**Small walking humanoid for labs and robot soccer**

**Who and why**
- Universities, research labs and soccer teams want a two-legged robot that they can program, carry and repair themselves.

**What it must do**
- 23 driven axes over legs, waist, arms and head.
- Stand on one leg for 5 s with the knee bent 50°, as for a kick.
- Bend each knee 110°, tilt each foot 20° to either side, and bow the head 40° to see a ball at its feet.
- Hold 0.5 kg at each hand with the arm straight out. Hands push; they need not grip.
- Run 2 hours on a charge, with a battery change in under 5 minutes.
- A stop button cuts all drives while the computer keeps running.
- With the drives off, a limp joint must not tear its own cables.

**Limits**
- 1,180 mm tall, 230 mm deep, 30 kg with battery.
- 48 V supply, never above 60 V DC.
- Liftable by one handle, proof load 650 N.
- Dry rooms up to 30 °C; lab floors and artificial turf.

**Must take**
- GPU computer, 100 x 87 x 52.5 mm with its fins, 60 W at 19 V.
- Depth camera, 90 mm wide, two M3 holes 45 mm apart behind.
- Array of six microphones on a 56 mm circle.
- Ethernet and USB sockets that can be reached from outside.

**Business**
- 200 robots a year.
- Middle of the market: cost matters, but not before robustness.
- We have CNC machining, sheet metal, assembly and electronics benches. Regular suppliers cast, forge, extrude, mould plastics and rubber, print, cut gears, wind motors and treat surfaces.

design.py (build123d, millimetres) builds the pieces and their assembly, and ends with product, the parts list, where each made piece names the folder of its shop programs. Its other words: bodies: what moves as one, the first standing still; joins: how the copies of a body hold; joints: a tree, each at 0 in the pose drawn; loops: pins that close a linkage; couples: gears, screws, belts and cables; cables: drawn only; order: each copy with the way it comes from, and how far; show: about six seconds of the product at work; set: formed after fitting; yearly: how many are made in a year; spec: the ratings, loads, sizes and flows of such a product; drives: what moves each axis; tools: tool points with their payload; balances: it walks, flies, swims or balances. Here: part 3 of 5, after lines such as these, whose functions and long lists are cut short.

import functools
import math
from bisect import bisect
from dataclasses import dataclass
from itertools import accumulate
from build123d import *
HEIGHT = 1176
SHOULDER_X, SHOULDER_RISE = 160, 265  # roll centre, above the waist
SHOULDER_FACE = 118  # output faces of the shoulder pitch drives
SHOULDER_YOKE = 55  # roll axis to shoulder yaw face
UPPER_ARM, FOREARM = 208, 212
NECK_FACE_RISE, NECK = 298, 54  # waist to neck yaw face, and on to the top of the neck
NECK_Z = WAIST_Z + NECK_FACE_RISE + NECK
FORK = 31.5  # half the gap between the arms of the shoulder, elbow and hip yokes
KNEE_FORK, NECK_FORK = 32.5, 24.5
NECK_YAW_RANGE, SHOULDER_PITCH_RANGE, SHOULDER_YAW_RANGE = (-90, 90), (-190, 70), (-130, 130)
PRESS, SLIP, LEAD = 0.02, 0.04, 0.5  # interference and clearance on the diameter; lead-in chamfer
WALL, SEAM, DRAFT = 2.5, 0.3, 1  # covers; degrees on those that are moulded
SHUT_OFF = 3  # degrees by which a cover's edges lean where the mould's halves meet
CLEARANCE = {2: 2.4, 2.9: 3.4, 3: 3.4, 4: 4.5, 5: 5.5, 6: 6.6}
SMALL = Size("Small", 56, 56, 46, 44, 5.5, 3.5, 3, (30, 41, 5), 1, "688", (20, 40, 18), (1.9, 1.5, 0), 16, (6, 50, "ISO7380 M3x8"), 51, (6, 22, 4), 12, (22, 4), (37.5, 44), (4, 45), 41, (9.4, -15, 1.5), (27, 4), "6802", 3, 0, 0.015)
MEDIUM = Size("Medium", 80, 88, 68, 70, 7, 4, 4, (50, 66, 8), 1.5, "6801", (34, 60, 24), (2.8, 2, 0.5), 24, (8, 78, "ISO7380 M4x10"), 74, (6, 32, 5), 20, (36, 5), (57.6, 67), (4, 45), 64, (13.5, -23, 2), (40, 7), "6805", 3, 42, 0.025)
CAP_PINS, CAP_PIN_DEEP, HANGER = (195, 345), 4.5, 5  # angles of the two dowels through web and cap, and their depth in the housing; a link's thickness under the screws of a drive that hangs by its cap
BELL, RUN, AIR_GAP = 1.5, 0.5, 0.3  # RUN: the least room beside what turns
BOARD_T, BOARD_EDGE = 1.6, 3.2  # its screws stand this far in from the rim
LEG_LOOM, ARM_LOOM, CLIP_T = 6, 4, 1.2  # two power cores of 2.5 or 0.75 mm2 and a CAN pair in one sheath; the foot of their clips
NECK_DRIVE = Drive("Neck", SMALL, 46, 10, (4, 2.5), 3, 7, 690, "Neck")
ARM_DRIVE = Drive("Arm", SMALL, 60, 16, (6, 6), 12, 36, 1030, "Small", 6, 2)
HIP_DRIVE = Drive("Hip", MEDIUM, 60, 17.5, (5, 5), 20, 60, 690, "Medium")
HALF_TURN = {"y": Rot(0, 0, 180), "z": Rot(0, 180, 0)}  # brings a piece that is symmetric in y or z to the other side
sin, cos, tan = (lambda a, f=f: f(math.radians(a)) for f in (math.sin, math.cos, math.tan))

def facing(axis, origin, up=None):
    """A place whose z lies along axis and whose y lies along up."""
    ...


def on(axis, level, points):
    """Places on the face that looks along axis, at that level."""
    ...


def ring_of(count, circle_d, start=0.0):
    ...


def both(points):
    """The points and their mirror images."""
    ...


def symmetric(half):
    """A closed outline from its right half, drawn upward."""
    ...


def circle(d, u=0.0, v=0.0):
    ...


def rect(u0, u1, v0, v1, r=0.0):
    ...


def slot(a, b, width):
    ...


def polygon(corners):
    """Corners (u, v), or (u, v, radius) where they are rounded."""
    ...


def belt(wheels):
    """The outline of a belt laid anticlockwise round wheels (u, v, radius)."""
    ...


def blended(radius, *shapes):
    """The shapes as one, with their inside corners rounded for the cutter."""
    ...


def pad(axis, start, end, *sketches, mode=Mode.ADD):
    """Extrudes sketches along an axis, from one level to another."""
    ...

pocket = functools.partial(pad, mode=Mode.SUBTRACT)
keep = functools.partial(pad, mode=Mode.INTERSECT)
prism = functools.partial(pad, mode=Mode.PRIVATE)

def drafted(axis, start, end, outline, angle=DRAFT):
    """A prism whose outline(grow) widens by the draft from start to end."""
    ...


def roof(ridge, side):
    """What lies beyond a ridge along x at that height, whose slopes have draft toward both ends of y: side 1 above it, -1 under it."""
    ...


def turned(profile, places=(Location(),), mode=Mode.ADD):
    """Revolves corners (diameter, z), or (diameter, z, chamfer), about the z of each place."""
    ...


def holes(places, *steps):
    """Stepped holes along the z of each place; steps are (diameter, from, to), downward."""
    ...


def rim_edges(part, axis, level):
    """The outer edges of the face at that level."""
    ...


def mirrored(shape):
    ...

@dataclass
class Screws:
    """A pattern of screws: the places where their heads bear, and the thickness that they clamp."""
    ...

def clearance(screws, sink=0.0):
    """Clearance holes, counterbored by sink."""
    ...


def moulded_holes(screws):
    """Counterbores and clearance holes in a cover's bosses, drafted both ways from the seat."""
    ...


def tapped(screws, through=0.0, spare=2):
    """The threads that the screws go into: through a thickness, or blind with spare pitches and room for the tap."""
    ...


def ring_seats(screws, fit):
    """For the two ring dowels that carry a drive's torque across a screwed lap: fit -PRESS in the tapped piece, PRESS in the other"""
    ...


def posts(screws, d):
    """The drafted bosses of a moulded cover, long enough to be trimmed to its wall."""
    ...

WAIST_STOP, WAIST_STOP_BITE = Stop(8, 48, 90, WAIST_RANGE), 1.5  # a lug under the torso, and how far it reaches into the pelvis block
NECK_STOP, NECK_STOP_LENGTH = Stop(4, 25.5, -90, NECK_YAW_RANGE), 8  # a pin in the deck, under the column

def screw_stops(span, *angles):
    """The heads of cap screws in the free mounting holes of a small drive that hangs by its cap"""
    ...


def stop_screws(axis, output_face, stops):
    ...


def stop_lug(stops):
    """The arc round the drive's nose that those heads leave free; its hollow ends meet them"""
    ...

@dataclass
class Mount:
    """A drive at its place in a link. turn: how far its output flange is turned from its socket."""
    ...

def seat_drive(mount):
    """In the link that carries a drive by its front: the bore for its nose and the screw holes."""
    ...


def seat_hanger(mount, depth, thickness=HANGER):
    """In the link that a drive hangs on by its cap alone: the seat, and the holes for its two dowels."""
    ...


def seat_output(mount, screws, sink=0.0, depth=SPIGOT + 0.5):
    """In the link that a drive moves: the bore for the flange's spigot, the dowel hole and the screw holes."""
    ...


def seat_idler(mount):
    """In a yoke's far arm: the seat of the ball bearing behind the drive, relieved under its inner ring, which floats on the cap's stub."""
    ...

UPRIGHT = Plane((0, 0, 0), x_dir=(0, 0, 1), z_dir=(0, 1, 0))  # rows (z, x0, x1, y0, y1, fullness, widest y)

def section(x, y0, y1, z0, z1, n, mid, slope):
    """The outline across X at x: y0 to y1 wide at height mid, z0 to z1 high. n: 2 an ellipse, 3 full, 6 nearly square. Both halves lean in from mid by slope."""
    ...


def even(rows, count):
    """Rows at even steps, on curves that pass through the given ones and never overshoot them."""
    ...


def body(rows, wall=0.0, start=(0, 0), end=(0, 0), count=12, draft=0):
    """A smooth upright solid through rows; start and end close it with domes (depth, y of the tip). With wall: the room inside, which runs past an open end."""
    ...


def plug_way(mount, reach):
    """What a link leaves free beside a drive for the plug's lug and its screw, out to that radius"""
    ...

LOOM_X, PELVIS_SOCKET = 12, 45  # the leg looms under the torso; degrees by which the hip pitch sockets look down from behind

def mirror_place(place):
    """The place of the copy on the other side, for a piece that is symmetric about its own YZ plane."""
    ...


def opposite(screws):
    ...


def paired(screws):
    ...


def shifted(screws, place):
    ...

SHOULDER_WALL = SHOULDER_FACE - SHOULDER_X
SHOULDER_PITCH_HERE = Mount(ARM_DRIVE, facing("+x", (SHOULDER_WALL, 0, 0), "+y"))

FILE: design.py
SHOULDER_BLOCK_SCREWS = SHOULDER_PITCH_HERE.output("ISO4762 M4x12", 4.5)
SHOULDER_SOCKET = 30  # degrees above level
SHOULDER_ROLL = Mount(ARM_DRIVE, facing("-y", (0, -FORK, 0), (-cos(SHOULDER_SOCKET), 0, sin(SHOULDER_SOCKET))))
SHOULDER_ROLL_OUT = Mount(ARM_DRIVE, facing("-y", (0, -FORK, 0), "+z"))
SHOULDER_YAW = Mount(ARM_DRIVE, facing("+z", (0, 0, -SHOULDER_YOKE), "+y"))
SHOULDER_ARM_T, SHOULDER_PLATE_T, SHOULDER_RING, SHOULDER_DISC = 7.5, 3.5, 67, 80
SHOULDER_ARM_SCREWS = SHOULDER_ROLL_OUT.output("ISO4762 M4x12", 3.3)
SHOULDER_BASE_SCREWS = SHOULDER_YAW.output("ISO4762 M4x12", 5)
SHOULDER_YAW_STOPS = screw_stops(SHOULDER_YAW_RANGE, -60, -120)
YAW_STOP_SCREWS = stop_screws("+z", -SHOULDER_YOKE, SHOULDER_YAW_STOPS)
SHOULDER_LUG = (39, -9, -39)  # beside the oval: how far it stands out, which the side panel allows with the arm overhead; top, bottom
SHOULDER_FOOT = [(-16, -40), (0, -44.5), (16, -40)]
SHOULDER_CLIP = facing("+y", (0, FORK + SHOULDER_ARM_T + 1, -26))
SHOULDER_SEAT = FORK + SHOULDER_ARM_T + 1.5
SHOULDER_PLATE_SCREWS = Screws("ISO7380 M3x8", on("-y", -SHOULDER_SEAT, [(0, 17.5), *both([(17, 9), (23, -14)])]), 1.5)
SHOULDER_FRONT_SCREWS = Screws("ISO7380 M3x16", on("-y", -SHOULDER_SEAT, SHOULDER_FOOT), SHOULDER_SEAT - FORK)
SHOULDER_REAR_SCREWS = Screws("ISO7380 M3x12", on("+y", FORK + 5, SHOULDER_FOOT), 5)

def make_shoulder_block():
    """A cradle on the shoulder pitch output, with the ring that carries the roll drive."""
    face, back = SMALL.face - FORK, 18.4
    wall = [(SHOULDER_WALL + 4, 41), (SHOULDER_WALL + 8.5, 41), (SHOULDER_WALL + 8.5, 26, 4.2), (-10, 26)]
    outline = blended(4.2, circle(SHOULDER_RING), polygon([*[(x, -z, *r) for x, z, *r in wall], *reversed(wall)]))
    with BuildPart() as part:
        pad("y", face - SMALL.plate, face + 6, outline)
        pad("y", face + 6, back, outline)
        pocket("y", face + 6, back, rect(-6, 40, -40, 40))
        turned([(SHOULDER_DISC, 0), (110, 0), (110, -9), (SHOULDER_DISC, -9)], on("-x", SHOULDER_WALL, [(0, 0)]), Mode.SUBTRACT)
        pad("x", SHOULDER_WALL, SHOULDER_WALL + 6, circle(36))
        pad("x", SHOULDER_WALL - SMALL.face + RUN, wall[0][0], stop_lug(screw_stops(SHOULDER_PITCH_RANGE, 0)))
        pocket("y", face, back, circle(SMALL.d + 0.4))
        pocket("y", face + 6, back, *[rect(-29, 0, s * 14, s * 40, 4.2) for s in (1, -1)])
        for turn in (Location(), Rot(0, -2 * SHOULDER_SOCKET, 0)):  # the upper one is used on the left, the lower on the right
            add(plug_way(Mount(ARM_DRIVE, turn * SHOULDER_ROLL.place), SMALL.d / 2 + 4), mode=Mode.SUBTRACT)
        seat_drive(SHOULDER_ROLL)
        seat_output(SHOULDER_PITCH_HERE, SHOULDER_BLOCK_SCREWS, sink=20)
    return part.part


def shoulder_oval(inset=0.0):
    return rect(inset - 30.5, 30.5 - inset, inset - 53, 26 - inset, 28 - inset)


def make_shoulder_front_arm_left():
    """With the lug that stands out beside the shoulder."""
    out, top, low = SHOULDER_LUG
    with BuildPart() as part:
        pad("y", -FORK, -FORK - SHOULDER_ARM_T, blended(3.2, shoulder_oval(), polygon([(10, low - 1.5), (out, low, 2), (out, top - 6, 3), (26, top + 6), (10, top + 6)])))
        pocket("y", -FORK - 2.5, -FORK - SHOULDER_ARM_T, rect(-16, 16, -33, -19, 5))
        seat_output(SHOULDER_ROLL_OUT, SHOULDER_ARM_SCREWS, sink=5, depth=SHOULDER_ARM_T)
        tapped(SHOULDER_PLATE_SCREWS, through=SHOULDER_ARM_T)
        clearance(SHOULDER_FRONT_SCREWS)
        ring_seats(SHOULDER_FRONT_SCREWS, PRESS)
    return part.part


def make_shoulder_front_arm_right(): return mirrored(make_shoulder_front_arm_left())


def make_shoulder_plate():
    """The oval cover of the front arm, with a few small holes inside its ring of screws."""
    back = FORK + SHOULDER_ARM_T
    with BuildPart() as part:
        pad("y", -back, -back - SHOULDER_PLATE_T, shoulder_oval(0.5))
        chamfer(rim_edges(part, "y", -back - SHOULDER_PLATE_T), 1.5)
        holes(on("-y", -back - SHOULDER_PLATE_T, [(0, z) for z in (6, -9, -24)]), (3.6, 0, -SHOULDER_PLATE_T))
        holes(on("-y", -back - SHOULDER_PLATE_T, both([(12.5, -11), (12.5, -25)])), (2.2, 0, -SHOULDER_PLATE_T))
        for screws in (SHOULDER_PLATE_SCREWS, SHOULDER_FRONT_SCREWS):
            clearance(screws, sink=3)
    return part.part


def make_shoulder_rear_arm():
    with BuildPart() as part:
        pad("y", FORK, FORK + SHOULDER_ARM_T + 1, shoulder_oval())
        chamfer(rim_edges(part, "y", FORK + SHOULDER_ARM_T + 1), 2)
        pocket("y", FORK, FORK + 6, rect(-24, 24, -32, -16, 6))
        seat_idler(SHOULDER_ROLL_OUT)
        clearance(SHOULDER_REAR_SCREWS, sink=5)
    return part.part


def make_shoulder_yoke_base():
    z = -SHOULDER_YOKE
    with BuildPart() as part:
        pad("z", z, z + 19.5, rect(-22, 22, -FORK, FORK, 3))
        pad("z", z - SMALL.face + RUN, z, stop_lug(SHOULDER_YAW_STOPS))
        pocket("z", z + SHOULDER_BASE_SCREWS.grip, z + 19.5, rect(-17.5, 17.5, -20, 20, 6))
        seat_output(SHOULDER_YAW, SHOULDER_BASE_SCREWS, depth=SHOULDER_BASE_SCREWS.grip)
        tapped(SHOULDER_FRONT_SCREWS)
        ring_seats(SHOULDER_FRONT_SCREWS, -PRESS)
        tapped(SHOULDER_REAR_SCREWS)
    return part.part


POST_TOP, POST_DISC, POST = -SHOULDER_YOKE - ARM_DRIVE.length, HANGER, (16, 11, 30 - UPPER_ARM)  # half width, half depth, lower end
ELBOW = Mount(ARM_DRIVE, facing("+x", (FORK, 0, -UPPER_ARM), (0, sin(60), cos(60))), 60)
ELBOW_RING, ELBOW_LUG = 61, 7
ELBOW_RING_SCREWS = Screws("ISO7380 M4x16", on("+x", POST[0] + ELBOW_LUG, [(0, z) for z in (-137, -151, -168)]), ELBOW_LUG)
SLEEVE_D, CAGE_D, CAGE_TOP, SLEEVE_TOP, SLEEVE_END = 69, 66, -SHOULDER_YOKE - 1, -118, 37 - UPPER_ARM
SLEEVE_PANEL = 23.5  # half the width of the sleeve's flat front
FOLD = 21  # degrees of the folded elbow's wedge that the upper arm may fill; the forearm has the rest
SLEEVE_FRONT_SCREWS = [Screws("ISO7380 M3x16", on("-y", -POST[1] - 11, both([(12, -129)])), 11), Screws("ISO7380 M3x8", on("-y", -POST[1] - 3, both([(12, -160)])), 3)]
SLEEVE_REAR_SCREWS = Screws("ISO7380 M3x16", on("+y", POST[1] + 11, both([(12, -144)])), 11)


def make_arm_post():
    """Under the shoulder yaw drive; it carries the elbow ring and the shells"""
    wide, deep, end = POST
    with BuildPart() as part:
        pad("z", POST_TOP - POST_DISC, POST_TOP, circle(SMALL.d + 2))
        pad("z", end, POST_TOP - POST_DISC, rect(-wide, wide, -deep, deep, 1.5))
        seat_hanger(SHOULDER_YAW, 9)
        pocket("y", -deep, deep, slot((0, -134), (0, -166), 8))
        for screws in (ELBOW_RING_SCREWS, opposite(ELBOW_RING_SCREWS)):
            tapped(screws, through=wide)
            ring_seats(screws, -PRESS)
        for screws in (*SLEEVE_FRONT_SCREWS, SLEEVE_REAR_SCREWS):
            tapped(screws)
    return part.part


def make_elbow_ring():
    """Carries the elbow drive; its lug is screwed to the post."""
    face, ring = FORK - SMALL.face, circle(ELBOW_RING, 0, -UPPER_ARM)
    with BuildPart() as part:
        pad("x", POST[0], POST[0] + ELBOW_LUG, blended(8, ring, rect(-POST[1], POST[1], -UPPER_ARM + 10, -130, 6)))
        pad("x", POST[0], face + SMALL.plate, ring)
        pocket("x", POST[0], face, circle(SMALL.d + 0.4, 0, -UPPER_ARM))
        seat_drive(ELBOW)
        clearance(ELBOW_RING_SCREWS)
        ring_seats(ELBOW_RING_SCREWS, PRESS)
    return part.part


def sleeve_front(inset):
    """A flat panel between two bevels. It leans back toward the elbow, to let the forearm fold."""
    def level(z):
        y, r = 0.6 - (z + UPPER_ARM) * tan(FOLD) + 1.07 * inset, SLEEVE_D / 2 - inset
        return polygon(symmetric([(SLEEVE_PANEL - 0.45 * inset, y, 2), (r + 0.35 * y * tan(2 * DRAFT), 0.35 * y, 5), (r, 1)])).wire().moved(Pos(0, 0, z))

    return Solid.make_loft([level(SLEEVE_END - 1 - inset), level(SLEEVE_TOP)], ruled=True).cut(roof(SLEEVE_TOP - inset - 0.1, 1))


def arm_skin(side, wall):
    """The cage round the yaw drive and the sleeve under it. Inside, it runs past both ends."""
    top, cage, sleeve, past = CAGE_TOP, CAGE_D - 2 * wall, SLEEVE_D - 2 * wall, 40 * bool(wall)
    ridge = [(0, top + past), (cage, top + past)] if wall else [(0, top), (CAGE_D - WALL, top), (CAGE_D, top - 1)]
    with BuildPart() as part:
        if side < 0:
            turned([*ridge, (cage, SLEEVE_TOP - 4), (0, SLEEVE_TOP - 4)])
            add(sleeve_front(wall))
            rib = polygon(symmetric([(8 - 0.25 * wall, wall - 37, 2), (17.5 - wall, 0.6 * wall - 32, 2), (17.8 - wall, -20)]))
            add(prism("z", SLEEVE_TOP, top, rib) & prism("x", -20, 20, polygon([(-40, SLEEVE_TOP + 6.4 + wall), (-20, SLEEVE_TOP + 6 + wall), (-20, top - 3 - wall), (-40, top - 3.4 - wall)])))
        else:
            end = [(sleeve, SLEEVE_END - past), (0, SLEEVE_END - past)] if wall else [(sleeve, SLEEVE_END + 1), (sleeve - WALL, SLEEVE_END), (0, SLEEVE_END)]
            turned([*ridge, (cage, SLEEVE_TOP - 0.5 * wall), (sleeve, SLEEVE_TOP - 1.2 - 0.5 * wall), *end])
    return part.part


def cage_slots(side):
    return [drafted("x", s * 22, s * 70, lambda grow: slot((side * 12, -72), (side * 12, -104), 8.8 + 2 * grow)) for s in (1, -1)]


def sleeve_end():
    """What is cut off the front shell's lower end, and more at the sides, where the cheeks' feet pass."""
    return [prism("x", -50, 50, polygon([(0, SLEEVE_END), (-60, SLEEVE_END + 60 * tan(SHUT_OFF)), (-60, -260), (0, -260)])),
            *[prism("x", s * 20, s * 50, polygon([(0, SLEEVE_END + 3), (-13, SLEEVE_END + 8.2), (-60, SLEEVE_END + 11), (-60, -260), (0, -260)])) & prism("z", -260, -150, polygon([(s * 27, 0), (s * 24, -60), (s * 50, -60), (s * 50, 0)])) for s in (1, -1)]]


def upper_arm_shell(side):
    """Half of the slotted cage round the yaw drive and of the sleeve under it: side -1 in front, 1 behind."""
    with BuildPart() as part:
        add(arm_skin(side, 0))
        add([arm_skin(side, WALL), *cage_slots(side)], mode=Mode.SUBTRACT)
        for z, way_in in ((CAGE_TOP, -1), (SLEEVE_END, 1))[:1 if side < 0 else 2]:  # both halves of the mould meet on these ridges
            d = CAGE_D if way_in < 0 else SLEEVE_D
            turned([(0, z), (d - WALL, z), (d - 3 * WALL, z + 2 * way_in), (0, z + 2 * way_in)], mode=Mode.SUBTRACT)
        keep("y", side * SEAM / 2, side * 50, rect(-50, 50, -200, 0))
        for screws in SLEEVE_FRONT_SCREWS if side < 0 else [SLEEVE_REAR_SCREWS]:
            add(posts(screws, 8.6) & arm_skin(side, WALL / 3))
            moulded_holes(screws)
        if side < 0:
            add(sleeve_end(), mode=Mode.SUBTRACT)
            add(drafted("y", -20, -50, lambda grow: polygon(symmetric([(4.8 + grow, SLEEVE_TOP - 11.8 - grow, 2), (10.8 + grow, SLEEVE_TOP + 5 + grow)]))), mode=Mode.SUBTRACT)
            pocket("y", -50, -5, polygon(symmetric([(10, SLEEVE_END - 1), (6, SLEEVE_END + 7, 2)])))
            holes(on("-y", -37, [(0, CAGE_TOP - 8), (0, SLEEVE_TOP + 12)]), (2, 0, -1))
        else:
            pocket("y", 10, 50, *[slot((x, -72), (x, -86), 9) for x in (-11, 11)])
            pocket("y", 10, 50, rect(-11, 11, POST_TOP - 19, POST_TOP + 20, 3))  # for the plug, and the loom that runs on inside the sleeve
    return part.part


def make_upper_arm_front_shell(): return upper_arm_shell(-1)
def make_upper_arm_rear_shell(): return upper_arm_shell(1)


# ---------------------------------------------------------------- forearm: about the elbow's centre
CHEEK_R, CHEEK_IN, CHEEK_OUT = 35, 27, 42
ELBOW_OUT = Mount(ARM_DRIVE, facing("+x", (FORK, 0, 0), "+z"))
CHEEK_OUTPUT_SCREWS = ELBOW_OUT.output("ISO4762 M4x12", 5.5)
FORK_BAR = (16, 10, -31.3, -46.5)  # the neck between the cheeks: half width, half depth, top, underside
CHEEK_FOOT = 40.5  # below the axis
CHEEK_SCREWS = Screws("ISO4762 M3x25", on("+x", FORK_BAR[0] + 17, both([(5.5, -35.8)])), 17)
FOREARM_SPIGOT, FOREARM_TOP = (20, 60), -47  # depth, length: 170 N at the hand is a pair of 480 N on its ends
FOREARM_RIBS, FOREARM_RIB = (-67, -86, -104), 1.7  # they grip the spigot: heights, thickness at the seam
FOREARM_HOLES = both([(7, -58)])
FOREARM_SCREWS = Screws("ISO7380 M3x12", on("+y", FOREARM_SPIGOT[0] / 2 + 4, FOREARM_HOLES), 4)
FOREARM_TIES = Screws("TAPPING 2.9x13", on("+y", 3, [(0, z) for z in (-76, -94, -174)]), 3)  # draw both halves together, the upper two through the spigot's window
HAND_D, HAND_CUT, HAND_CORE = 63, 21, 43
WRIST = HAND_CUT - FOREARM
FOREARM_ROWS = ((WRIST + 9, -22.6, 22.6, -22.6, 22.6, 2, 0), (-160, -23.4, 23.4, -23.4, 23.4, 2, 0), (-110, -27.5, 27.5, -26.5, 27.5, 2.1, 0), (-82, -29.6, 29.6, -25, 29.5, 2.2, 0),
                (-58, -30.5, 30.5, -18.5, 29.5, 2.4, 0), (FOREARM_TOP + 0.5, -27.5, 27.5, -15, 26, 2.6, 0))


def elbow_cheek(side):
    """A rounded cup over the drive's end, whose foot turns in under the drive to the forearm's neck: side 1 on the output, -1 on the idler."""
    wide, deep, top, _ = FORK_BAR
    outline = belt([(0, 0, CHEEK_R), (-3, 9.5 - CHEEK_FOOT, 9.5), (3, 9.5 - CHEEK_FOOT, 9.5)])
    with BuildPart() as part:
        pad("x", side * CHEEK_IN, side * CHEEK_OUT, outline)
        fillet(rim_edges(part, "x", side * CHEEK_OUT), 6)
        pad("x", side * wide, side * CHEEK_IN, rect(-deep + 0.3, deep - 0.3, -CHEEK_FOOT - 4, top, 3.5) & outline)
        pocket("x", side * CHEEK_IN, side * FORK, circle(ELBOW_RING + 1.5))
        with BuildSketch(mode=Mode.PRIVATE) as relief:
            Circle(ELBOW_RING / 2 - 1)
            Circle(18, mode=Mode.SUBTRACT)
        pocket("x", side * FORK, side * (CHEEK_OUT - 3), relief.sketch)
        seat_output(ELBOW_OUT, CHEEK_OUTPUT_SCREWS, sink=6) if side > 0 else seat_idler(ELBOW_OUT)
        clearance(CHEEK_SCREWS if side > 0 else shifted(CHEEK_SCREWS, Rot(0, 0, 180)), sink=14)
        if side > 0:
            ring_seats(CHEEK_SCREWS, PRESS)
        else:
            holes(on("-x", -CHEEK_OUT, ring_of(*SMALL.out[:2])), (3.4, 0, -2))
    return part.part


def make_elbow_outer_cheek(): return elbow_cheek(1)
def make_elbow_inner_cheek(): return elbow_cheek(-1)


def make_elbow_bar():
    """The narrow neck between the cheeks; the forearm sits on its spigot."""
    wide, deep, top, under = FORK_BAR
    d, length = FOREARM_SPIGOT
    with BuildPart() as part:
        pad("z", under, top, rect(-wide, wide, -deep, deep, 1.5))
        pad("z", under, top - 7, rect(-9, 9, -deep - 2.5, deep + 2.5, 2))
        pad("z", under - length, under, rect(-wide, wide, -d / 2, d / 2, 6))
        chamfer(rim_edges(part, "z", under - length), 1)
        pocket("y", -d / 2, d / 2, rect(-10, 10, under - length + 7, FOREARM_RIBS[0] - 1.5, 6))
        for screws in (CHEEK_SCREWS, opposite(CHEEK_SCREWS)):
            tapped(screws)
            ring_seats(screws, -PRESS)
        tapped(FOREARM_SCREWS)
    return part.part


@functools.cache
def forearm_skin(wall):
    """A taper, the flared wrist with its seam, and the hand's core."""
    core, flare = HAND_CORE - 0.2 - 2 * wall, [(45.6, 9.4), (47.5, 8), (47.5, 5), (50, 1.4), (50, 0.6)]
    with BuildPart() as part:
        add(body(FOREARM_ROWS, wall, draft=DRAFT).cut(roof(FOREARM_TOP - wall, 1)))
        rings = [(43.6 - 2 * wall, WRIST + 12), (47.5 - 2 * wall, WRIST + 6), (47.5 - 2 * wall, WRIST + 3)] if wall else [(43.6, WRIST + 12), *[(d, WRIST + up) for d, up in flare]]
        turned([(0, WRIST + 12), *rings, (core, WRIST), (core, -FOREARM), (0, -FOREARM)])
        with Locations((0, 0, -FOREARM)):
            Sphere(core / 2, arc_size2=0, align=(Align.CENTER, Align.CENTER, Align.MAX))
    return part.part


def spigot_room(side):
    wide, (d, length) = FORK_BAR[0] + 0.05, FOREARM_SPIGOT
    return drafted("y", side * d / 2, -side, lambda grow: rect(-wide - grow, wide + grow, FOREARM_TOP - length - 1, 0), 0.6)


def rib_root(z):
    """The bevel on both sides of a rib where it meets the forearm's wall"""
    def level(up, inset):
        _, x0, x1, y0, y1, *rest = min(even(FOREARM_ROWS, 400), key=lambda row: abs(row[0] - z - up))
        return UPRIGHT * section(z + up, x0 + inset, x1 - inset, y0 + inset, y1 - inset, *rest, tan(DRAFT))

    return prism("z", z - 2.6, z + 2.6, rect(-40, 40, -40, 40)) - Solid.make_loft([level(-2.7, WALL - 0.7), level(0, WALL + 2), level(2.7, WALL - 0.7)], ruled=True)


def forearm_half(side):
    """side -1 in front, 1 behind. Three ribs and the end wall grip the elbow bar's spigot."""
    with BuildPart() as part:
        add(forearm_skin(0))
        with BuildPart(mode=Mode.PRIVATE) as room:
            add(forearm_skin(WALL))
            for z in FOREARM_RIBS:
                add(drafted("y", -side, side * 35, lambda grow: rect(-40, 40, z - FOREARM_RIB / 2 - grow, z + FOREARM_RIB / 2 + grow), 0.6), mode=Mode.SUBTRACT)
                add(rib_root(z), mode=Mode.SUBTRACT)
        add([room.part, spigot_room(side)], mode=Mode.SUBTRACT)
        for boss in [posts(FOREARM_TIES, 8.8), posts(FOREARM_SCREWS, 9)] if side > 0 else [posts(shifted(FOREARM_TIES, HALF_TURN["y"]), 6)]:
            add(boss & forearm_skin(WALL / 3))
        keep("y", 0, side * 40, rect(-40, 40, 0.3 - FOREARM - HAND_CORE / 2, 0))  # a small flat at the tip takes the gate
        if side > 0:
            for screws in (FOREARM_TIES, FOREARM_SCREWS):
                moulded_holes(screws)
        else:
            turned([(0, -FOREARM_TIES.grip), (2.5, -FOREARM_TIES.grip), (2.1, -22), (0, -22)], FOREARM_TIES.seats, Mode.SUBTRACT)
    return part.part


def make_forearm_front(): return forearm_half(-1)
def make_forearm_rear(): return forearm_half(1)


def make_hand_ball():
    """About its centre."""
    with BuildPart() as part:
        with BuildSketch(Plane.XZ):
            Circle(HAND_D / 2)
            Circle(HAND_CORE / 2, mode=Mode.SUBTRACT)
            Rectangle(HAND_CORE, HAND_D, align=(Align.CENTER, Align.MIN), mode=Mode.SUBTRACT)
            add(rect(0, HAND_D, -HAND_D, HAND_CUT), mode=Mode.INTERSECT)
        revolve(axis=Axis.Z)
    return part.part


# ---------------------------------------------------------------- torso: about the waist's output face
FRAME_OUT = SHOULDER_FACE - ARM_DRIVE.length
FRAME_T, FRAME_DEEP = 8, 60
FRAME_IN = FRAME_OUT - FRAME_T
BASE_UNDER, BASE_TOP = MEDIUM.face - MEDIUM.plate, 12
DECK_TOP = NECK_FACE_RISE - SMALL.face + SMALL.plate
DECK_T, FRAME_TOP = 10, 297
WAIST_HERE = Mount(HIP_DRIVE, facing("-z", (0, 0, 0), "+y"))
SHOULDER_PITCH = Mount(ARM_DRIVE, facing("+x", (SHOULDER_FACE, 0, SHOULDER_RISE), (0, cos(30), -sin(30))))
PITCH_STOP_SCREW = shifted(stop_screws("+x", SHOULDER_FACE, screw_stops(SHOULDER_PITCH_RANGE, sum(SHOULDER_PITCH_RANGE) / 2)), Pos(0, 0, SHOULDER_RISE))
TORSO_CLIP = facing("+x", (FRAME_OUT, 37, SHOULDER_RISE + 7))  # at the start of the shoulder's loop
NECK_YAW = Mount(NECK_DRIVE, facing("+z", (0, 0, NECK_FACE_RISE), "+y"))
BASE_SCREWS = Screws("ISO4762 M4x12", on("-z", BASE_TOP - 4.5, [(FRAME_OUT - FRAME_T / 2, y) for y in (-48, 0, 48)]), 4.5)
DECK_SCREWS = Screws("ISO7380 M4x16", on("+x", FRAME_OUT, both([(38, DECK_TOP - DECK_T / 2)])), FRAME_T)
SHELF_T, SHELF_LIP, SHELF_DEEP, SHELF_HOLE = 1.5, 16, 56, (44, 10)
BAY_FLOOR, BAY_ROOF = 74, 181
BATTERY = (48, -55, 104, 97)  # half width, front, height, back: 13S2P power cells of 21700, upright under the protection board
SHELF_SCREWS = Screws("ISO7380 M3x12", on("+x", FRAME_OUT, both([(SHELF_HOLE[0], BAY_FLOOR - SHELF_HOLE[1]), (SHELF_HOLE[0], BAY_ROOF + SHELF_HOLE[1])])), FRAME_T + SHELF_T)
BATTERY_SCREWS = Screws("ISO4762 M4x16", on("+y", FRAME_DEEP + 8, [(FRAME_OUT - FRAME_T / 2, BAY_FLOOR + BATTERY[2] / 2)]), 8)
COMPUTER = (43.5, 50, 52.5)  # half width, half depth, height
COMPUTER_TOP, FINS, FIN_PITCH = BAY_ROOF + SHELF_T + 24, 35, 5  # its case under the fins; half the width that they stand on
COMPUTER_PORT_Y, COMPUTER_PORT_PITCH = 44, 15  # its sockets look upward, six in front of the fins and two behind
COMPUTER_HOLE = (34, 42)
COMPUTER_SCREWS = Screws("ISO7380 M3x6", on("-z", BAY_ROOF, both([COMPUTER_HOLE])), SHELF_T)
SOCKET_SCREWS = Screws("ISO7380 M3x8", on("-z", BAY_ROOF - 2, both([(COMPUTER_HOLE[0], -COMPUTER_HOLE[1])])), SHELF_T + 2)  # the computer's front pair holds the battery's socket too
BATTERY_SOCKET, BATTERY_POLE, POLE_D = (22, -37.5, 166), (14, 171), 4.5  # half width, back, underside; x and z of a pole
SIGNAL_POLES, SIGNAL_D = (-4.5, -1.5, 1.5, 4.5), 1  # enable, thermistor and a data pair
FAN, FAN_T, FAN_HOLES, FAN_Z, DUCT_T = 40, 20, 32, 216, 1.6
FAN_SCREWS = Screws("ISO7380 M3x30", on("+x", FRAME_OUT + FAN_T + 2, both([(FAN_HOLES / 2, FAN_Z - FAN_HOLES / 2)])), FAN_T + 2)
BOARD_HALF, BOARD_HOLE = FRAME_OUT + 1, FRAME_OUT - FRAME_T / 2
POWER_BOARD, BUS_BOARD = (122, 42), (202, 24)  # height of the middle, half height
BOARD_SCREWS = Screws("ISO7380 M3x8", on("-y", -FRAME_DEEP - BOARD_T, [(BOARD_HOLE, z + s * (half - 5)) for z, half in (POWER_BOARD, BUS_BOARD) for s in (1, -1)]), BOARD_T)
# Sockets on the two boards: place on the board, the way that the plug comes from, and its height above the board
POWER_SOCKETS = {"left leg": (36, -42, "-y", 7), "right leg": (-36, -42, "-y", 7), "waist": (18, -42, "-y", 5), "left arm": (41, 42, "+y", 5), "right arm": (-41, 42, "+y", 5), "neck": (26, 42, "+y", 5),
                 "computer": (-24, 42, "+y", 3), "link": (0, 42, "+y", 2), "plus": (14, 12, "+z", 0), "minus": (-14, 12, "+z", 0),
                 "stop": (-52, 18, "+z", 4), "power": (-52, 8, "+z", 4), "left fan": (52, 18, "+z", 4), "right fan": (-52, -2, "+z", 4)}
BUS_SOCKETS = {"link": (0, -24, "-y", 2), "left usb": (12, 24, "+y", 2), "right usb": (-12, 24, "+y", 2), "imu": (50, -4, "+z", 4), "battery": (-50, -4, "+z", 4)}
IMU_Y = -58
IMU_SCREWS = Screws("ISO4762 M3x12", on("+z", BASE_TOP + 6, both([(15, IMU_Y)])), 6)
HANDLE_X, HANDLE_W, HANDLE_FOOT = FRAME_OUT - FRAME_T / 2, 12, (273, 295)  # its legs stand on the rear edges of the frame's sides
HANDLE_BAR, HANDLE_BACK, HANDLE_TOP = 15, 118, 333
HANDLE_SCREWS = Screws("ISO4762 M4x40", on("+y", FRAME_DEEP + 31, [(HANDLE_X, HANDLE_FOOT[0] + 5.5), (HANDLE_X, HANDLE_FOOT[1] - 5.5)]), 31)
COLLAR_SCREWS = Screws("ISO7380 M3x8", on("+z", DECK_TOP + 2, ring_of(3, 72, -90)), 2)
RIB = 1.8  # of the shells, where it is screwed to the frame
CHEST_SCREWS = Screws("ISO7380 M3x8", on("+x", FRAME_OUT + RIB, [(-53, 40), (-53, 250)]), RIB)
BACK_SCREWS = Screws("ISO7380 M3x8", on("+x", FRAME_OUT + RIB, [(53, 40), (53, 250)]), RIB)
FLANK_SCREWS = Screws("ISO7380 M3x10", on("+x", FRAME_OUT + WALL, both([(17, 158)])), WALL)
PANEL_Y, PANEL = 86, (46, 200, 256)  # the sunk panel in the back: its face; half width, bottom, top
STOP_AT, POWER_AT, PORTS_AT, ANTENNA_AT = (0, 236), (-32, 212), (14, 211), (32, 239)
PORTS_HALF = 7.5  # half the height of the rear sockets' block
PORT_SCREWS = Screws("ISO7380 M3x8", on("+y", PANEL_Y, [(PORTS_AT[0] + s * 24, PORTS_AT[1]) for s in (1, -1)]), WALL)
# The shell: height at y = 0, half width, front, back, half width of the flat front, tilt, lean of the sides from the seam, share of the wall that is taken off the height
BELLY_ROWS = ((8, 79, -78, 80, 44, 0, 1.2, 0), (22, 87, -86, 90, 50, 0, 1.2, 0))
CHEST_ROWS = ((227, 108.5, -96, 99, 58, 15, 2.5, 0), (260, 108.5, -87, 93, 58, 10.5, 2.5, 0.2), (288, 107.5, -74, 82, 58, 6, 2.5, 0.5), (307, 105.5, -59, 66, 58, 2, 2.5, 0.8), (318, 100, -41, 47, 56, 0, 4, 1), (322.5, 85, -20, 26, 50, 0, 8, 1))
FLANK = (42, 39, 34)  # the dark side panel, let into the shell: radius of its arch about the shoulder, half width and height of its lower edge
FLANK_ROWS = tuple((z, x - 2 * deep, x, -half, half, 3, 0) for z, x, deep, half in (  # its crown: height, how far it stands out, depth and half width of the vault
    (26, 80, 28, 58), (34, 88, 34, 55), (50, 99, 48, 49.5), (90, 105, 56, 49), (220, 119.5, 62, 51), (265, 120, 64, 51.5), (288, 118, 60, 45), (300, 112, 52, 37), (308, 103, 42, 31), (314, 92, 30, 26)))
COLLAR_OVAL, COLLAR_WELL, COLLAR_LOW, SHELL_HEM = (67.5, 69), 92, 280, 12.6
COLLAR_RIM, COLLAR_DISH = 1.5, (321, 52, 9)  # how far it stands over the shell; the dish that the chin sweeps: floor, its radius, degrees by which it rises beyond


WAIST_SLOT, NECK_SLOT = (14, 64.5, 15), (12, 38, 10)  # for the leg looms and the head's leads: half length, y, width
WAIST_WAY = facing((0, sin(25), -cos(25)), (LOOM_X, WAIST_SLOT[1], (BASE_UNDER + BASE_TOP) / 2), "+y")  # a loom leaves aslant, so that the pelvis turns in front of it


def loom_slot(half, y, width, grow=0.0):
    return slot((-half, y), (half, y), width + grow)


def make_torso_base():
    """Carries the waist drive; its rim is the black band under the shell."""
    with BuildPart() as part:
        pad("z", BASE_UNDER, BASE_TOP, polygon(symmetric([(46, -74, 20), (73, -50, 20), (73, 52, 20), (46, 76, 20)])))
        chamfer(rim_edges(part, "z", BASE_UNDER), 3)
        pad("z", -WAIST_STOP_BITE, BASE_UNDER, circle(WAIST_STOP.d, *WAIST_STOP.at))
        pocket("z", MEDIUM.face, BASE_TOP, circle(MEDIUM.collar + 4))
        pocket("z", BASE_UNDER, BASE_TOP, loom_slot(*WAIST_SLOT))
        seat_drive(WAIST_HERE)
        clearance(paired(BASE_SCREWS), sink=5)
        tapped(IMU_SCREWS, through=BASE_TOP - BASE_UNDER)
    return part.part


def make_torso_side_left():
    with BuildPart() as part:
        pad("x", FRAME_IN, FRAME_OUT, polygon([(-FRAME_DEEP, BASE_TOP), (FRAME_DEEP, BASE_TOP), (FRAME_DEEP, FRAME_TOP, 3), (-FRAME_DEEP, FRAME_TOP, 20)]))
        windows = [rect(-44, 44, 27, 54, 8), rect(-46, -4, 74, 148, 8), rect(4, 46, 74, 148, 8), circle(FAN - 2, 0, FAN_Z), *[rect(s * 23, s * 46, 156, 182, 6) for s in (1, -1)]]
        pocket("x", FRAME_IN, FRAME_OUT, *windows)
        pocket("x", FRAME_IN, FRAME_OUT, *[rect(-FRAME_DEEP - 12, 3 - FRAME_DEEP, z - half + 8.5, z + half - 8.5, 5.5) for z, half in (POWER_BOARD, BUS_BOARD)])  # the boards touch only round their screws, where they have no copper
        seat_hanger(SHOULDER_PITCH, FRAME_T, FRAME_T)
        clearance(DECK_SCREWS)
        clearance(SHELF_SCREWS)
        tapped(BASE_SCREWS)
        for screws in (BATTERY_SCREWS, BOARD_SCREWS, HANDLE_SCREWS):
            tapped(screws)
        for screws in (CHEST_SCREWS, BACK_SCREWS, FLANK_SCREWS, FAN_SCREWS):
            tapped(screws, through=FRAME_T)
    return part.part


def make_torso_side_right(): return mirrored(make_torso_side_left())


def make_torso_deck():
    """Between the sides at the top: it carries the neck drive and the collar."""
    under = DECK_TOP - DECK_T
    with BuildPart() as part:
        pad("z", under, DECK_TOP, rect(-FRAME_IN, FRAME_IN, -48, FRAME_DEEP, 3))
        pocket("z", under, DECK_TOP - SMALL.plate, circle(SMALL.d + 4))
        pocket("z", under, DECK_TOP, loom_slot(*NECK_SLOT))
        seat_drive(NECK_YAW)
        holes(on("+z", DECK_TOP, [NECK_STOP.at]), (NECK_STOP.d - PRESS, 0, -SMALL.plate))
        tapped(paired(DECK_SCREWS))
        tapped(COLLAR_SCREWS, through=DECK_T)
    return part.part


def make_shelf():
    """A channel, open upward from z = 0: over the battery it carries the computer, and upside down it is the bay's floor."""
    t = SHELF_T
    channel = polygon([(-FRAME_IN, 0, 2 * t), (FRAME_IN, 0, 2 * t), (FRAME_IN, SHELF_LIP), (FRAME_IN - t, SHELF_LIP), (FRAME_IN - t, t, t), (t - FRAME_IN, t, t), (t - FRAME_IN, SHELF_LIP), (-FRAME_IN, SHELF_LIP)])
    with BuildPart() as part:
        pad("y", -SHELF_DEEP, SHELF_DEEP, channel)
        pocket("z", 0, t, *[circle(CLEARANCE[3], p.position.X, p.position.Y) for p in COMPUTER_SCREWS.seats + SOCKET_SCREWS.seats], circle(SHELF_VENT))
        pocket("x", -FRAME_IN, FRAME_IN, *[circle(CLINCH_SHANK, *p) for p in both([SHELF_HOLE])])
    return part.part


SHELF_VENT, CLINCH_SHANK = 50, 4.2


def make_handle():
    """Its bar stands 30 clear of the shell, with 96 between its legs."""
    (low, high), inner, outer = HANDLE_FOOT, HANDLE_X - HANDLE_W / 2, HANDLE_X + HANDLE_W / 2
    front, under = HANDLE_BACK - HANDLE_BAR, HANDLE_TOP - HANDLE_BAR
    with BuildPart() as part:
        pad("y", front, HANDLE_BACK, polygon(symmetric([(inner, under, 8), (inner, low, 2.5), (outer, low, 2.5), (outer, HANDLE_TOP, 14)])))
        chamfer(rim_edges(part, "y", HANDLE_BACK), 1.5)
        pad("y", FRAME_DEEP, front, *[rect(s * inner, s * outer, low, high, 2.5) for s in (1, -1)])
        for z in (under - 0.5, HANDLE_TOP + 0.5):  # eases the edges under the fingers
            extrude(Pos(0, front) * (Plane.XZ * slot((10 - inner, z), (inner - 10, z), 6)), amount=-2.5, taper=45, mode=Mode.SUBTRACT)
        clearance(paired(HANDLE_SCREWS), sink=30)
    return part.part


def make_air_duct():
    """From a fan to the slots of its side panel. Both fans blow toward the robot's left, 4 litres a second in at one flank, along the computer's fins and out at the other."""
    start, half = FRAME_OUT + FAN_T, FAN / 2 + 2.5

    def side_view(t):
        low, high = FAN_Z - FAN / 2 - 1 + t, FAN_Z + FAN / 2 - t
        return polygon([(start + 2 * bool(t), low), (start + 6 + t / 2, low), (start + 26 + t / 2, 176 + t), (130, 176 + t), (130, 228.5 - t), (start + 14, 228.5 - t), (start + 4, high), (start + 2 * bool(t), high)])

    with BuildPart() as part:
        pad("y", -half, half, side_view(0))
        pocket("y", DUCT_T - half, half - DUCT_T, side_view(DUCT_T))
        add(flank_skin(WALL + 2 * SEAM), mode=Mode.INTERSECT)
        pocket("x", start, start + 2, circle(FAN - 4, 0, FAN_Z))
        clearance(FAN_SCREWS)
    return part.part


def make_air_hood():
    """Closes the computer's fins into a tunnel from one side of the frame to the other."""
    case, wide, low, top = COMPUTER[0] + SEAM, FRAME_IN - SEAM, BAY_ROOF + SHELF_LIP + SEAM, BAY_ROOF + SHELF_T + COMPUTER[2]
    with BuildPart() as part:
        pad("y", -FINS - 1 - DUCT_T, FINS + 1 + DUCT_T, polygon(symmetric([(case, COMPUTER_TOP + SEAM), (case, low), (wide, low), (wide, top + DUCT_T)])))
        pocket("x", -wide, wide, rect(-FINS - 1, FINS + 1, low + DUCT_T, top))
    return part.part


def torso_level(row, wall):
    """A flat front between two creases, round corners, flat sides and a flat back, on a plane that rises toward the back."""
    z, wide, front, back, flat, tilt, lean, share = row
    z, wide, front, back = z - wall * share, wide - wall, front + wall, back - wall
    fore, aft = 0.42 * front, 0.5 * back
    at = lambda points: [Vector(x, y, z + y * tan(tilt)) for x, y in points]
    side = lambda y: (wide - abs(y) * tan(lean), y)
    corners = [[(flat, front), (flat + 0.62 * (wide - flat), front + 0.16 * (fore - front)), side(front + 0.45 * (fore - front)), side(fore)], [side(fore), side(0)], [side(0), side(aft)],
               [side(aft), side(aft + 0.6 * (back - aft)), (wide - 0.3 * (wide - flat), back), (flat + 8, back)]]
    curves = [[(-flat, front), (flat, front)], *corners, [(flat + 8, back), (-flat - 8, back)], *[[(-x, y) for x, y in reversed(c)] for c in reversed(corners)]]
    return Wire([Edge.make_bezier(*at(c)) for c in curves])

@functools.cache
def torso_skin(wall):
    belly = [(BELLY_ROWS[0][0] - (wall > 0), *BELLY_ROWS[0][1:]), *BELLY_ROWS[1:], CHEST_ROWS[0]]
    with BuildPart() as part:
        add(Solid.make_loft([torso_level(row, wall) for row in belly], ruled=True))
        add(Solid.make_loft([torso_level(row, wall) for row in CHEST_ROWS]))
        add(roof(CHEST_ROWS[-1][0] - wall - 0.1, 1), mode=Mode.SUBTRACT)
    return part.part


def collar_oval(play=0.0):
    """Full at its corners, so that it shows as an oval where it lies on the sloping chest."""
    wide, deep = (size + play for size in COLLAR_OVAL)
    return polygon(symmetric([(19, -deep, 200), (wide - 3.3, 7.5 - deep, 25 + play), (wide, 0, 30), (wide - 3.5, deep - 6, 42 + play)]))


def flank_outline(grow=0.0):
    """Round about the shoulder, and narrowing to a lower edge that leaves a silver border."""
    r, half, low = FLANK
    return belt([(0, SHOULDER_RISE, r + grow), (8 - half, low + 10, 8 + grow), (0, low + 4, 4 + grow), (half - 8, low + 10, 8 + grow)])


def shell_openings():
    """For the collar, the side panels and the base: all are open toward the seam. The hem falls from the seam to a level land, where the gate is cut off."""
    land, hem = SHELL_HEM - 4, lambda y, s: [(y - s * 2.2, land), (y + s * 0.6, land), (s * 200, 2), (s * 200, -60)]
    under = polygon([(0, SHELL_HEM), *hem(BELLY_ROWS[0][2], -1), *hem(BELLY_ROWS[0][3], 1)[::-1]])
    return [prism("z", COLLAR_LOW, 400, collar_oval(SEAM)), prism("x", -200, 200, flank_outline(SEAM)), prism("x", -200, 200, under)]


def panel_outline(grow):
    return rect(-PANEL[0] - grow, PANEL[0] + grow, PANEL[1] - grow, PANEL[2] + grow, 6 + grow)


def handle_holes():
    half, (low, high) = HANDLE_W / 2 + SEAM, HANDLE_FOOT
    return [drafted("y", 66, 100, lambda grow: rect(x - half - grow, x + half + grow, low - SEAM - grow, high + SEAM + grow, 2.5), SHUT_OFF) for x in (HANDLE_X, -HANDLE_X)]


def torso_shell(side, screws):
    """Half of the silver shell: side -1 the chest, 1 the back. Four ribs reach in to the frame; a key gets at their screws through the wall."""
    seats = paired(screws).seats
    with BuildPart() as part:
        add(torso_skin(0))
        with BuildPart(mode=Mode.PRIVATE) as room:
            add(torso_skin(WALL))
            for x, y, z in (p.position for p in seats):
                middle, half = x - math.copysign(RIB / 2 - 0.03, x), RIB / 2 - 0.08
                add(drafted("y", y - side * 5, side * 110, lambda grow: rect(middle - half - 0.55 * grow, middle + half + 0.55 * grow, z - 7 - grow, z + 7 + grow)), mode=Mode.SUBTRACT)
            if side > 0:
                add(drafted("y", PANEL_Y - WALL, 130, lambda grow: panel_outline(WALL + grow)), mode=Mode.SUBTRACT)
                fillet([e for e in room.edges(Select.NEW) if e.bounding_box().min.Y > PANEL_Y], WALL / 2)
        add([room.part, *shell_openings()], mode=Mode.SUBTRACT)
        keep("y", side * SEAM / 2, side * 120, rect(-130, 130, 0, 340))
        holes(seats, (screws.counterbore, 70, 0), (CLEARANCE[3], 0, -screws.grip - 1))
        if side > 0:
            recess = drafted("y", PANEL_Y, 130, panel_outline)
            add(recess.fillet(WALL / 2, recess.faces().sort_by(Axis.Y)[0].edges()), mode=Mode.SUBTRACT)
            pocket("y", 50, 120, rect(-63, 63, BAY_FLOOR - 1, BAY_FLOOR + BATTERY[2] + 1, 5), circle(16.3, *STOP_AT), circle(12.3, *POWER_AT), rect(PORTS_AT[0] - 18.3, PORTS_AT[0] + 18.3, PORTS_AT[1] - PORTS_HALF - SEAM, PORTS_AT[1] + PORTS_HALF + SEAM, 1))
            add(handle_holes(), mode=Mode.SUBTRACT)
            clearance(PORT_SCREWS)
    return part.part


def make_chest_shell(): return torso_shell(-1, CHEST_SCREWS)
def make_back_shell(): return torso_shell(1, BACK_SCREWS)


def flank_skin(wall):
    return body(FLANK_ROWS, wall, count=30)


def flank_tubes(wall, start, end):
    """Cones round the panel's screws, which lie deep inside on the frame."""
    d = lambda z: FLANK_SCREWS.counterbore + 2 * wall + z * tan(1.2 * DRAFT)
    with BuildPart() as part:
        turned([(0, start), (d(start), start), (d(end), end), (0, end)], FLANK_SCREWS.seats)
    return part.part


def flank_openings():
    slots = [drafted("x", 108, 122, lambda grow: slot((y, 180), (y, 222), 3.5 + 2 * grow), SHUT_OFF) for y in (-18, -6, 6, 18)]
    return [drafted("x", 98, 122, lambda grow: circle(SMALL.d + 11.4 + 2 * grow, 0, SHOULDER_RISE), SHUT_OFF), *slots]


def flank_blank():
    """The panel's outline; its rim leans in toward the frame."""
    return drafted("x", 60, 130, lambda grow: flank_outline(grow - 0.8))


def make_side_panel_left():
    """The dark flank: a vaulted panel whose rim is let into the shell, with the air slots and the shoulder's opening, in whose gap the arm's loom travels."""
    with BuildPart() as part:
        add(flank_skin(0))
        add(flank_blank(), mode=Mode.INTERSECT)
        pocket("x", FLANK_ROWS[4][2], 130, rect(-50, 50, 200, 300))  # a flat, on which the sprue is cut off
        add(flank_skin(WALL), mode=Mode.SUBTRACT)
        add(flank_tubes(1.7, -FLANK_SCREWS.grip, 60) & flank_skin(WALL / 2).fuse(prism("x", 50, 80, rect(-30, 30, 140, 180))))
        add([flank_tubes(0, 0, 70), *flank_openings()], mode=Mode.SUBTRACT)
        clearance(FLANK_SCREWS)
    return part.part


def make_side_panel_right(): return mirrored(make_side_panel_left())


def collar_well(more=0.0):
    """Drawn out toward the chest, under the chin."""
    return belt([(0, 0, COLLAR_WELL / 2 + more), (0, -16, COLLAR_WELL / 2 - 8 + more)])


def make_collar():
    """A broad oval band round the neck, a little proud of the shell, whose well stands on the deck. It is dished where the chin passes, and rises behind to a rim."""
    floor, r, rise = COLLAR_DISH
    with BuildPart() as part:
        add(torso_skin(-COLLAR_RIM))
        keep("z", COLLAR_LOW, 340, collar_oval())
        with BuildPart(mode=Mode.PRIVATE) as under:
            add(torso_skin(WALL + 0.6))
            pocket("z", DECK_TOP, 340, collar_well(WALL))
        add(under.part, mode=Mode.SUBTRACT)
        turned([(0, floor), (2 * r, floor), (160, floor + (80 - r) * tan(rise)), (160, 340), (0, 340)], mode=Mode.SUBTRACT)
        with BuildPart(mode=Mode.PRIVATE) as rim:
            turned([(0, 312), (COLLAR_WELL + 10, 312), (COLLAR_WELL + 10, 322), (COLLAR_WELL + 6, 334, 1), (0, 334)])
            keep("x", -60, 60, polygon([(22, 312), (22, floor - 1), (43, 332, 10), (60, 332), (60, 312)]))
        add(rim.part)
        pocket("z", DECK_TOP + COLLAR_SCREWS.grip, 345, collar_well())
        pocket("z", DECK_TOP, DECK_TOP + 3, circle(SMALL.d + 5), rect(-17, 17, 0, 41, 4))
        clearance(COLLAR_SCREWS)
    return part.part


LEAD_HOLE = 3.5
BUSES = ("left leg", "left arm", "waist", "right leg", "right arm", "neck")


def torso_board(board, leads=()):
    """A bare board, about its middle. leads: x, y and diameter of the holes for wires and pegs."""
    half = board[1]
    with BuildPart() as part:
        pad("z", 0, BOARD_T, rect(-BOARD_HALF, BOARD_HALF, -half, half))
        holes(on("+z", BOARD_T, both([(BOARD_HOLE, half - 5), (BOARD_HOLE, 5 - half)])), (3.2, 0, -BOARD_T))
        for x, y, d in leads:
            pocket("z", 0, BOARD_T, circle(d, x, y))
    return part.part


def make_power_board():
    pegs = [(x + u, y - math.copysign(8.6 if "leg" in bus else 6.6, y), 3) for bus, (x, y, *_) in POWER_SOCKETS.items() if bus in BUSES for u in ((-5.7, 5.7) if "leg" in bus else (0,))]
    return torso_board(POWER_BOARD, [*[(*POWER_SOCKETS[pole][:2], LEAD_HOLE) for pole in ("plus", "minus")], *pegs])


def make_bus_board(): return torso_board(BUS_BOARD)


def battery():
    """Slides in from behind onto its socket. Its contacts are sleeves deep in finger-proof holes, dead until the socket's short enable pin is home. Its two screws pass through the case's flange, beside the cells."""
    half, front, high, back = BATTERY
    step = BATTERY_SOCKET[1] + 0.5
    with BuildPart() as part:
        pad("y", front, FRAME_DEEP, rect(-half, half, BAY_FLOOR, BAY_FLOOR + high, 4))
        pad("y", FRAME_DEEP, back, rect(-62, 62, BAY_FLOOR, BAY_FLOOR + high, 4.5))
        chamfer(rim_edges(part, "y", back), 3)
        pocket("y", back - 18, back, rect(-35, 35, BAY_FLOOR + 58, BAY_FLOOR + 84, 8))  # the grip
        pocket("y", back - 10, back, circle(8, 40, BAY_FLOOR + 18))  # for the charger's plug
        pocket("y", front, step, rect(-half, half, BATTERY_SOCKET[2] - 0.5, BAY_FLOOR + high))
        holes(on("-y", step, both([BATTERY_POLE])), (POLE_D + 1, 0, -4), (POLE_D + 0.06, -4, -15))
        holes(on("-y", step, [(x, BATTERY_POLE[1]) for x in SIGNAL_POLES]), (SIGNAL_D + 1, 0, -3), (SIGNAL_D + 0.06, -3, -8))
        clearance(paired(BATTERY_SCREWS), sink=40)
    return part.part


def battery_socket():
    """Hangs under the tray at the end of the bay, with the pins that the pack slides onto."""
    front, (half, back, low) = BATTERY[1], BATTERY_SOCKET
    with BuildPart() as part:
        pad("z", BAY_ROOF - 2, BAY_ROOF, rect(-39, 39, front, back, 3))
        pad("z", low, BAY_ROOF, rect(-half, half, front, back))
        turned([(0, 14), (POLE_D, 14, 1), (POLE_D, 0), (0, 0)], on("+y", back, both([BATTERY_POLE])))
        turned([(0, 7), (SIGNAL_D, 7, 0.3), (SIGNAL_D, 0), (0, 0)], on("+y", back, [(x, BATTERY_POLE[1]) for x in SIGNAL_POLES]))
        clearance(SOCKET_SCREWS)
    return part.part


def waist_grommet():
    """Grips both leg looms, which go in through its slits; its flange takes their pull."""
    y = WAIST_SLOT[1]
    with BuildPart() as part:
        pad("z", BASE_UNDER, BASE_TOP, loom_slot(*WAIST_SLOT, 0.08))
        pad("z", BASE_TOP, BASE_TOP + 1.5, loom_slot(*WAIST_SLOT, 3))
        holes([WAIST_WAY, mirror_place(WAIST_WAY)], (LEG_LOOM, 10, -10))
        pocket("z", BASE_UNDER, BASE_TOP + 1.5, *[rect(x - 0.2, x + 0.2, y - 10, y) for x in (LOOM_X, -LOOM_X)])
    return part.part


def neck_grommet():
    """Lines the deck's slot, in which the head's leads slide."""
    under = DECK_TOP - DECK_T
    with BuildPart() as part:
        pad("z", under, DECK_TOP, loom_slot(*NECK_SLOT, 0.08))
        pad("z", under - 1.5, under, loom_slot(*NECK_SLOT, 3))
        pocket("z", under - 1.5, DECK_TOP, loom_slot(*NECK_SLOT, -2.6))
    return part.part


def computer_port(k, row=-1):
    """The mouth of a socket, counted from the middle: row -1 in front of the fins, 1 behind."""
    return (k - math.copysign(0.5, k)) * COMPUTER_PORT_PITCH, row * COMPUTER_PORT_Y, COMPUTER_TOP


def computer():
    half, deep, high = COMPUTER
    z, ports = BAY_ROOF + SHELF_T, both([computer_port(1), computer_port(2), computer_port(3), computer_port(1, 1)])
    with BuildPart() as part:
        pad("z", z, COMPUTER_TOP, rect(-half, half, -deep, deep, 4))
        pad("z", COMPUTER_TOP, z + high, *[rect(3 - half, half - 3, y - 0.6, y + 0.6) for y in range(-FINS, FINS + 1, FIN_PITCH)])
        pocket("z", COMPUTER_TOP - 8, COMPUTER_TOP, *[rect(x - 4.5, x + 4.5, y - 1.7, y + 1.7, 1.6) for x, y, _ in ports])
        for screws in (COMPUTER_SCREWS, SOCKET_SCREWS):
            tapped(screws, through=6.5)
    return part.part


def fan():
    with BuildPart() as part:
        pad("z", 0, FAN_T, rect(-FAN / 2, FAN / 2, -FAN / 2, FAN / 2, 3))
        pocket("z", 0, FAN_T, circle(FAN - 2), *[circle(CLEARANCE[3], *p) for p in both([(FAN_HOLES / 2, FAN_HOLES / 2), (FAN_HOLES / 2, -FAN_HOLES / 2)])])
        pad("z", 0, FAN_T - 1, circle(18))
        pad("z", 0, 1.5, rect(-19.5, 19.5, -1, 1), rect(-1, 1, -19.5, 19.5))
        pad("z", 3, FAN_T - 2, *[slot((0, 0), p, 2) for p in ring_of(7, FAN - 6)])
    return part.part


def imu():
    with BuildPart() as part:
        pad("z", BASE_TOP, BASE_TOP + 6, rect(-19, 19, IMU_Y - 10, IMU_Y + 10, 2))
        pad("z", BASE_TOP, BASE_TOP + 12, rect(-11, 11, IMU_Y - 10, IMU_Y + 10, 1))
        clearance(IMU_SCREWS)
    return part.part


def panel_button(d, head, high):
    """For a panel hole of d; the panel's face is z = 0."""
    with BuildPart() as part:
        turned([(0, high), (head, high, min(2, high / 3)), (head, high / 2), (d + 3, high / 2 - 1), (d + 3, 0), (d, 0), (d, -10), (d - 2, -10), (d - 2, -22), (0, -22)])
    return part.part


def panel_nut(d):
    with BuildPart() as part:
        with BuildSketch():
            RegularPolygon(d / 2 + 1.5, 6, major_radius=False)
            Circle(d / 2, mode=Mode.SUBTRACT)
        extrude(amount=-3)
    return part.part


def port_panel():
    """An RJ45 and two upright USB sockets behind one flange. Their moulded leads leave its top."""
    x, z = PORTS_AT
    with BuildPart() as part:
        pad("y", PANEL_Y - WALL - 7, PANEL_Y - WALL, rect(x - 28, x + 28, z - 9.5, z + 9.5, 2))
        pad("y", PANEL_Y - 24, PANEL_Y, rect(x - 18, x + 18, z - PORTS_HALF, z + PORTS_HALF, 1))
        pocket("y", PANEL_Y - 12, PANEL_Y, rect(x - 16, x - 4, z - 5, z + 5), *[rect(x + u - 2.6, x + u + 2.6, z - 6.3, z + 6.3) for u in (4, 14)])
        tapped(PORT_SCREWS, through=7)
    return part.part


def antenna():
    with BuildPart() as part:
        pad("z", 0, 0.8, rect(-6, 6, -15, 15, 1))
    return part.part


def clinch_nut():
    with BuildPart() as part:
        turned([(3, -0.9), (CLINCH_SHANK, -0.9), (CLINCH_SHANK, 0), (6.3, 0), (6.3, 1.5), (3, 1.5)])
    return part.part


# ---------------------------------------------------------------- neck and head: about the top of the neck, on its yaw axis
NECK_YAW_HERE = Mount(NECK_DRIVE, facing("+z", (0, 0, -NECK), "+y"))
NECK_AXIS = (-9, 10)  # the pitch axis lies ahead of the yaw axis, so that the bowed chin passes over the collar at any yaw
NECK_PITCH = Mount(NECK_DRIVE, facing("+x", (NECK_FORK, *NECK_AXIS), "+y"), 90)
NECK_BLOCK_SCREWS = NECK_YAW_HERE.output("ISO4762 M4x12", 5)
NECK_ARM_T, NECK_ARM_R, NECK_RING = 11, 25, 60
COLUMN_D, COLUMN_TOP, COLUMN_FRONT = 68, -18.6, -19  # the column; its flat, which the chin passes
NECK_LUG = (8, (38.3, 14.5), -32, -9)  # the two round lugs beside the fork: diameter, place, bottom, top
NECK_ARM_SCREWS = NECK_PITCH.output("ISO4762 M4x12", 6)
HEAD_PLATE = (64, 8, 63.8)  # underside, thickness, half width
HEAD_PLATE_TOP = HEAD_PLATE[0] + HEAD_PLATE[1]
HEAD_PLATE_SCREWS = Screws("ISO4762 M4x12", on("+z", HEAD_PLATE[0] + 3.5, [(NECK_FORK + NECK_ARM_T / 2, y) for y in (-6, 6)]), 3.5)
HELMET_SCREWS = {side: Screws("ISO7380 M3x10", on("+x", HEAD_PLATE[2] + 2.6, [(side * 9, HEAD_PLATE[0] + HEAD_PLATE[1] / 2)]), 2.6) for side in (1, -1)}
HELMET_ROWS = ((-4, -67.3, 67.3, -76, 71, 2.65, 0), (98, -70.3, 70.3, -79, 78, 2.65, 0), (HEIGHT - NECK_Z, -69.8, 69.8, -79, 78, 2.65, 0))
CHIN, CROWN = (68, -45), (58, 0)  # domes: depth, y of the tip
JAW_LINE = [(-43, -10), (-43, 2), (0, 47, 20), (100, 68), (100, -10)]
EAR_D, EAR_Z, EAR_X, EAR_LEAN, FACET_LEAN = 63, 89, 67.5, 5, 2.3
PEG_HOLE, PEG_Y = 8, 10  # each ear cap snaps into one hole of each half of the helmet
CAMERA_Z, CAMERA_BACK = 101, -33
VISOR_LEDGE = -38  # the ledge behind the visor ends here, before it runs out to an edge
BRACKET_T, BRACKET_HALF, BRACKET_TOP, BRACKET_REACH = 1.5, 27, 160, 16
BRACKET_FOOT_SCREWS = Screws("ISO7380 M3x8", on("+z", HEAD_PLATE_TOP + BRACKET_T, both([(16, -20)])), BRACKET_T)
CAMERA_SCREWS = Screws("ISO7380 M3x6", on("+y", CAMERA_BACK + BRACKET_T, both([(22.5, CAMERA_Z)])), BRACKET_T)
MIC_SCREWS = Screws("ISO7380 M3x6", on("-z", BRACKET_TOP - BRACKET_T, both([(16, 0)])), BRACKET_T)
MIC_BOARD, MIC_CIRCLE, MIC_PORT = BRACKET_TOP + 7.6, 56, 2  # top of the array's board; its microphones; their ports in the crown
MIC_SPOTS = ring_of(6, MIC_CIRCLE, 30)
MIC_SEAL, MIC_SQUEEZE = (4, 10, 3), 0.75  # a foam washer under each port: bore, outside, thickness; its squeeze in the middle
MIC_CROWN = {"side": (177.1, 18, 5), "middle": (177.5, 0, 15.5)}  # the inside of the crown over a microphone: height, and degrees by which it falls along x and along y
SPEAKER_Y, SPEAKER_BOX = 12, 22
SPEAKER_SCREWS = Screws("ISO7380 M3x8", on("+z", HEAD_PLATE_TOP + 2, both([(19, SPEAKER_Y)])), 2)
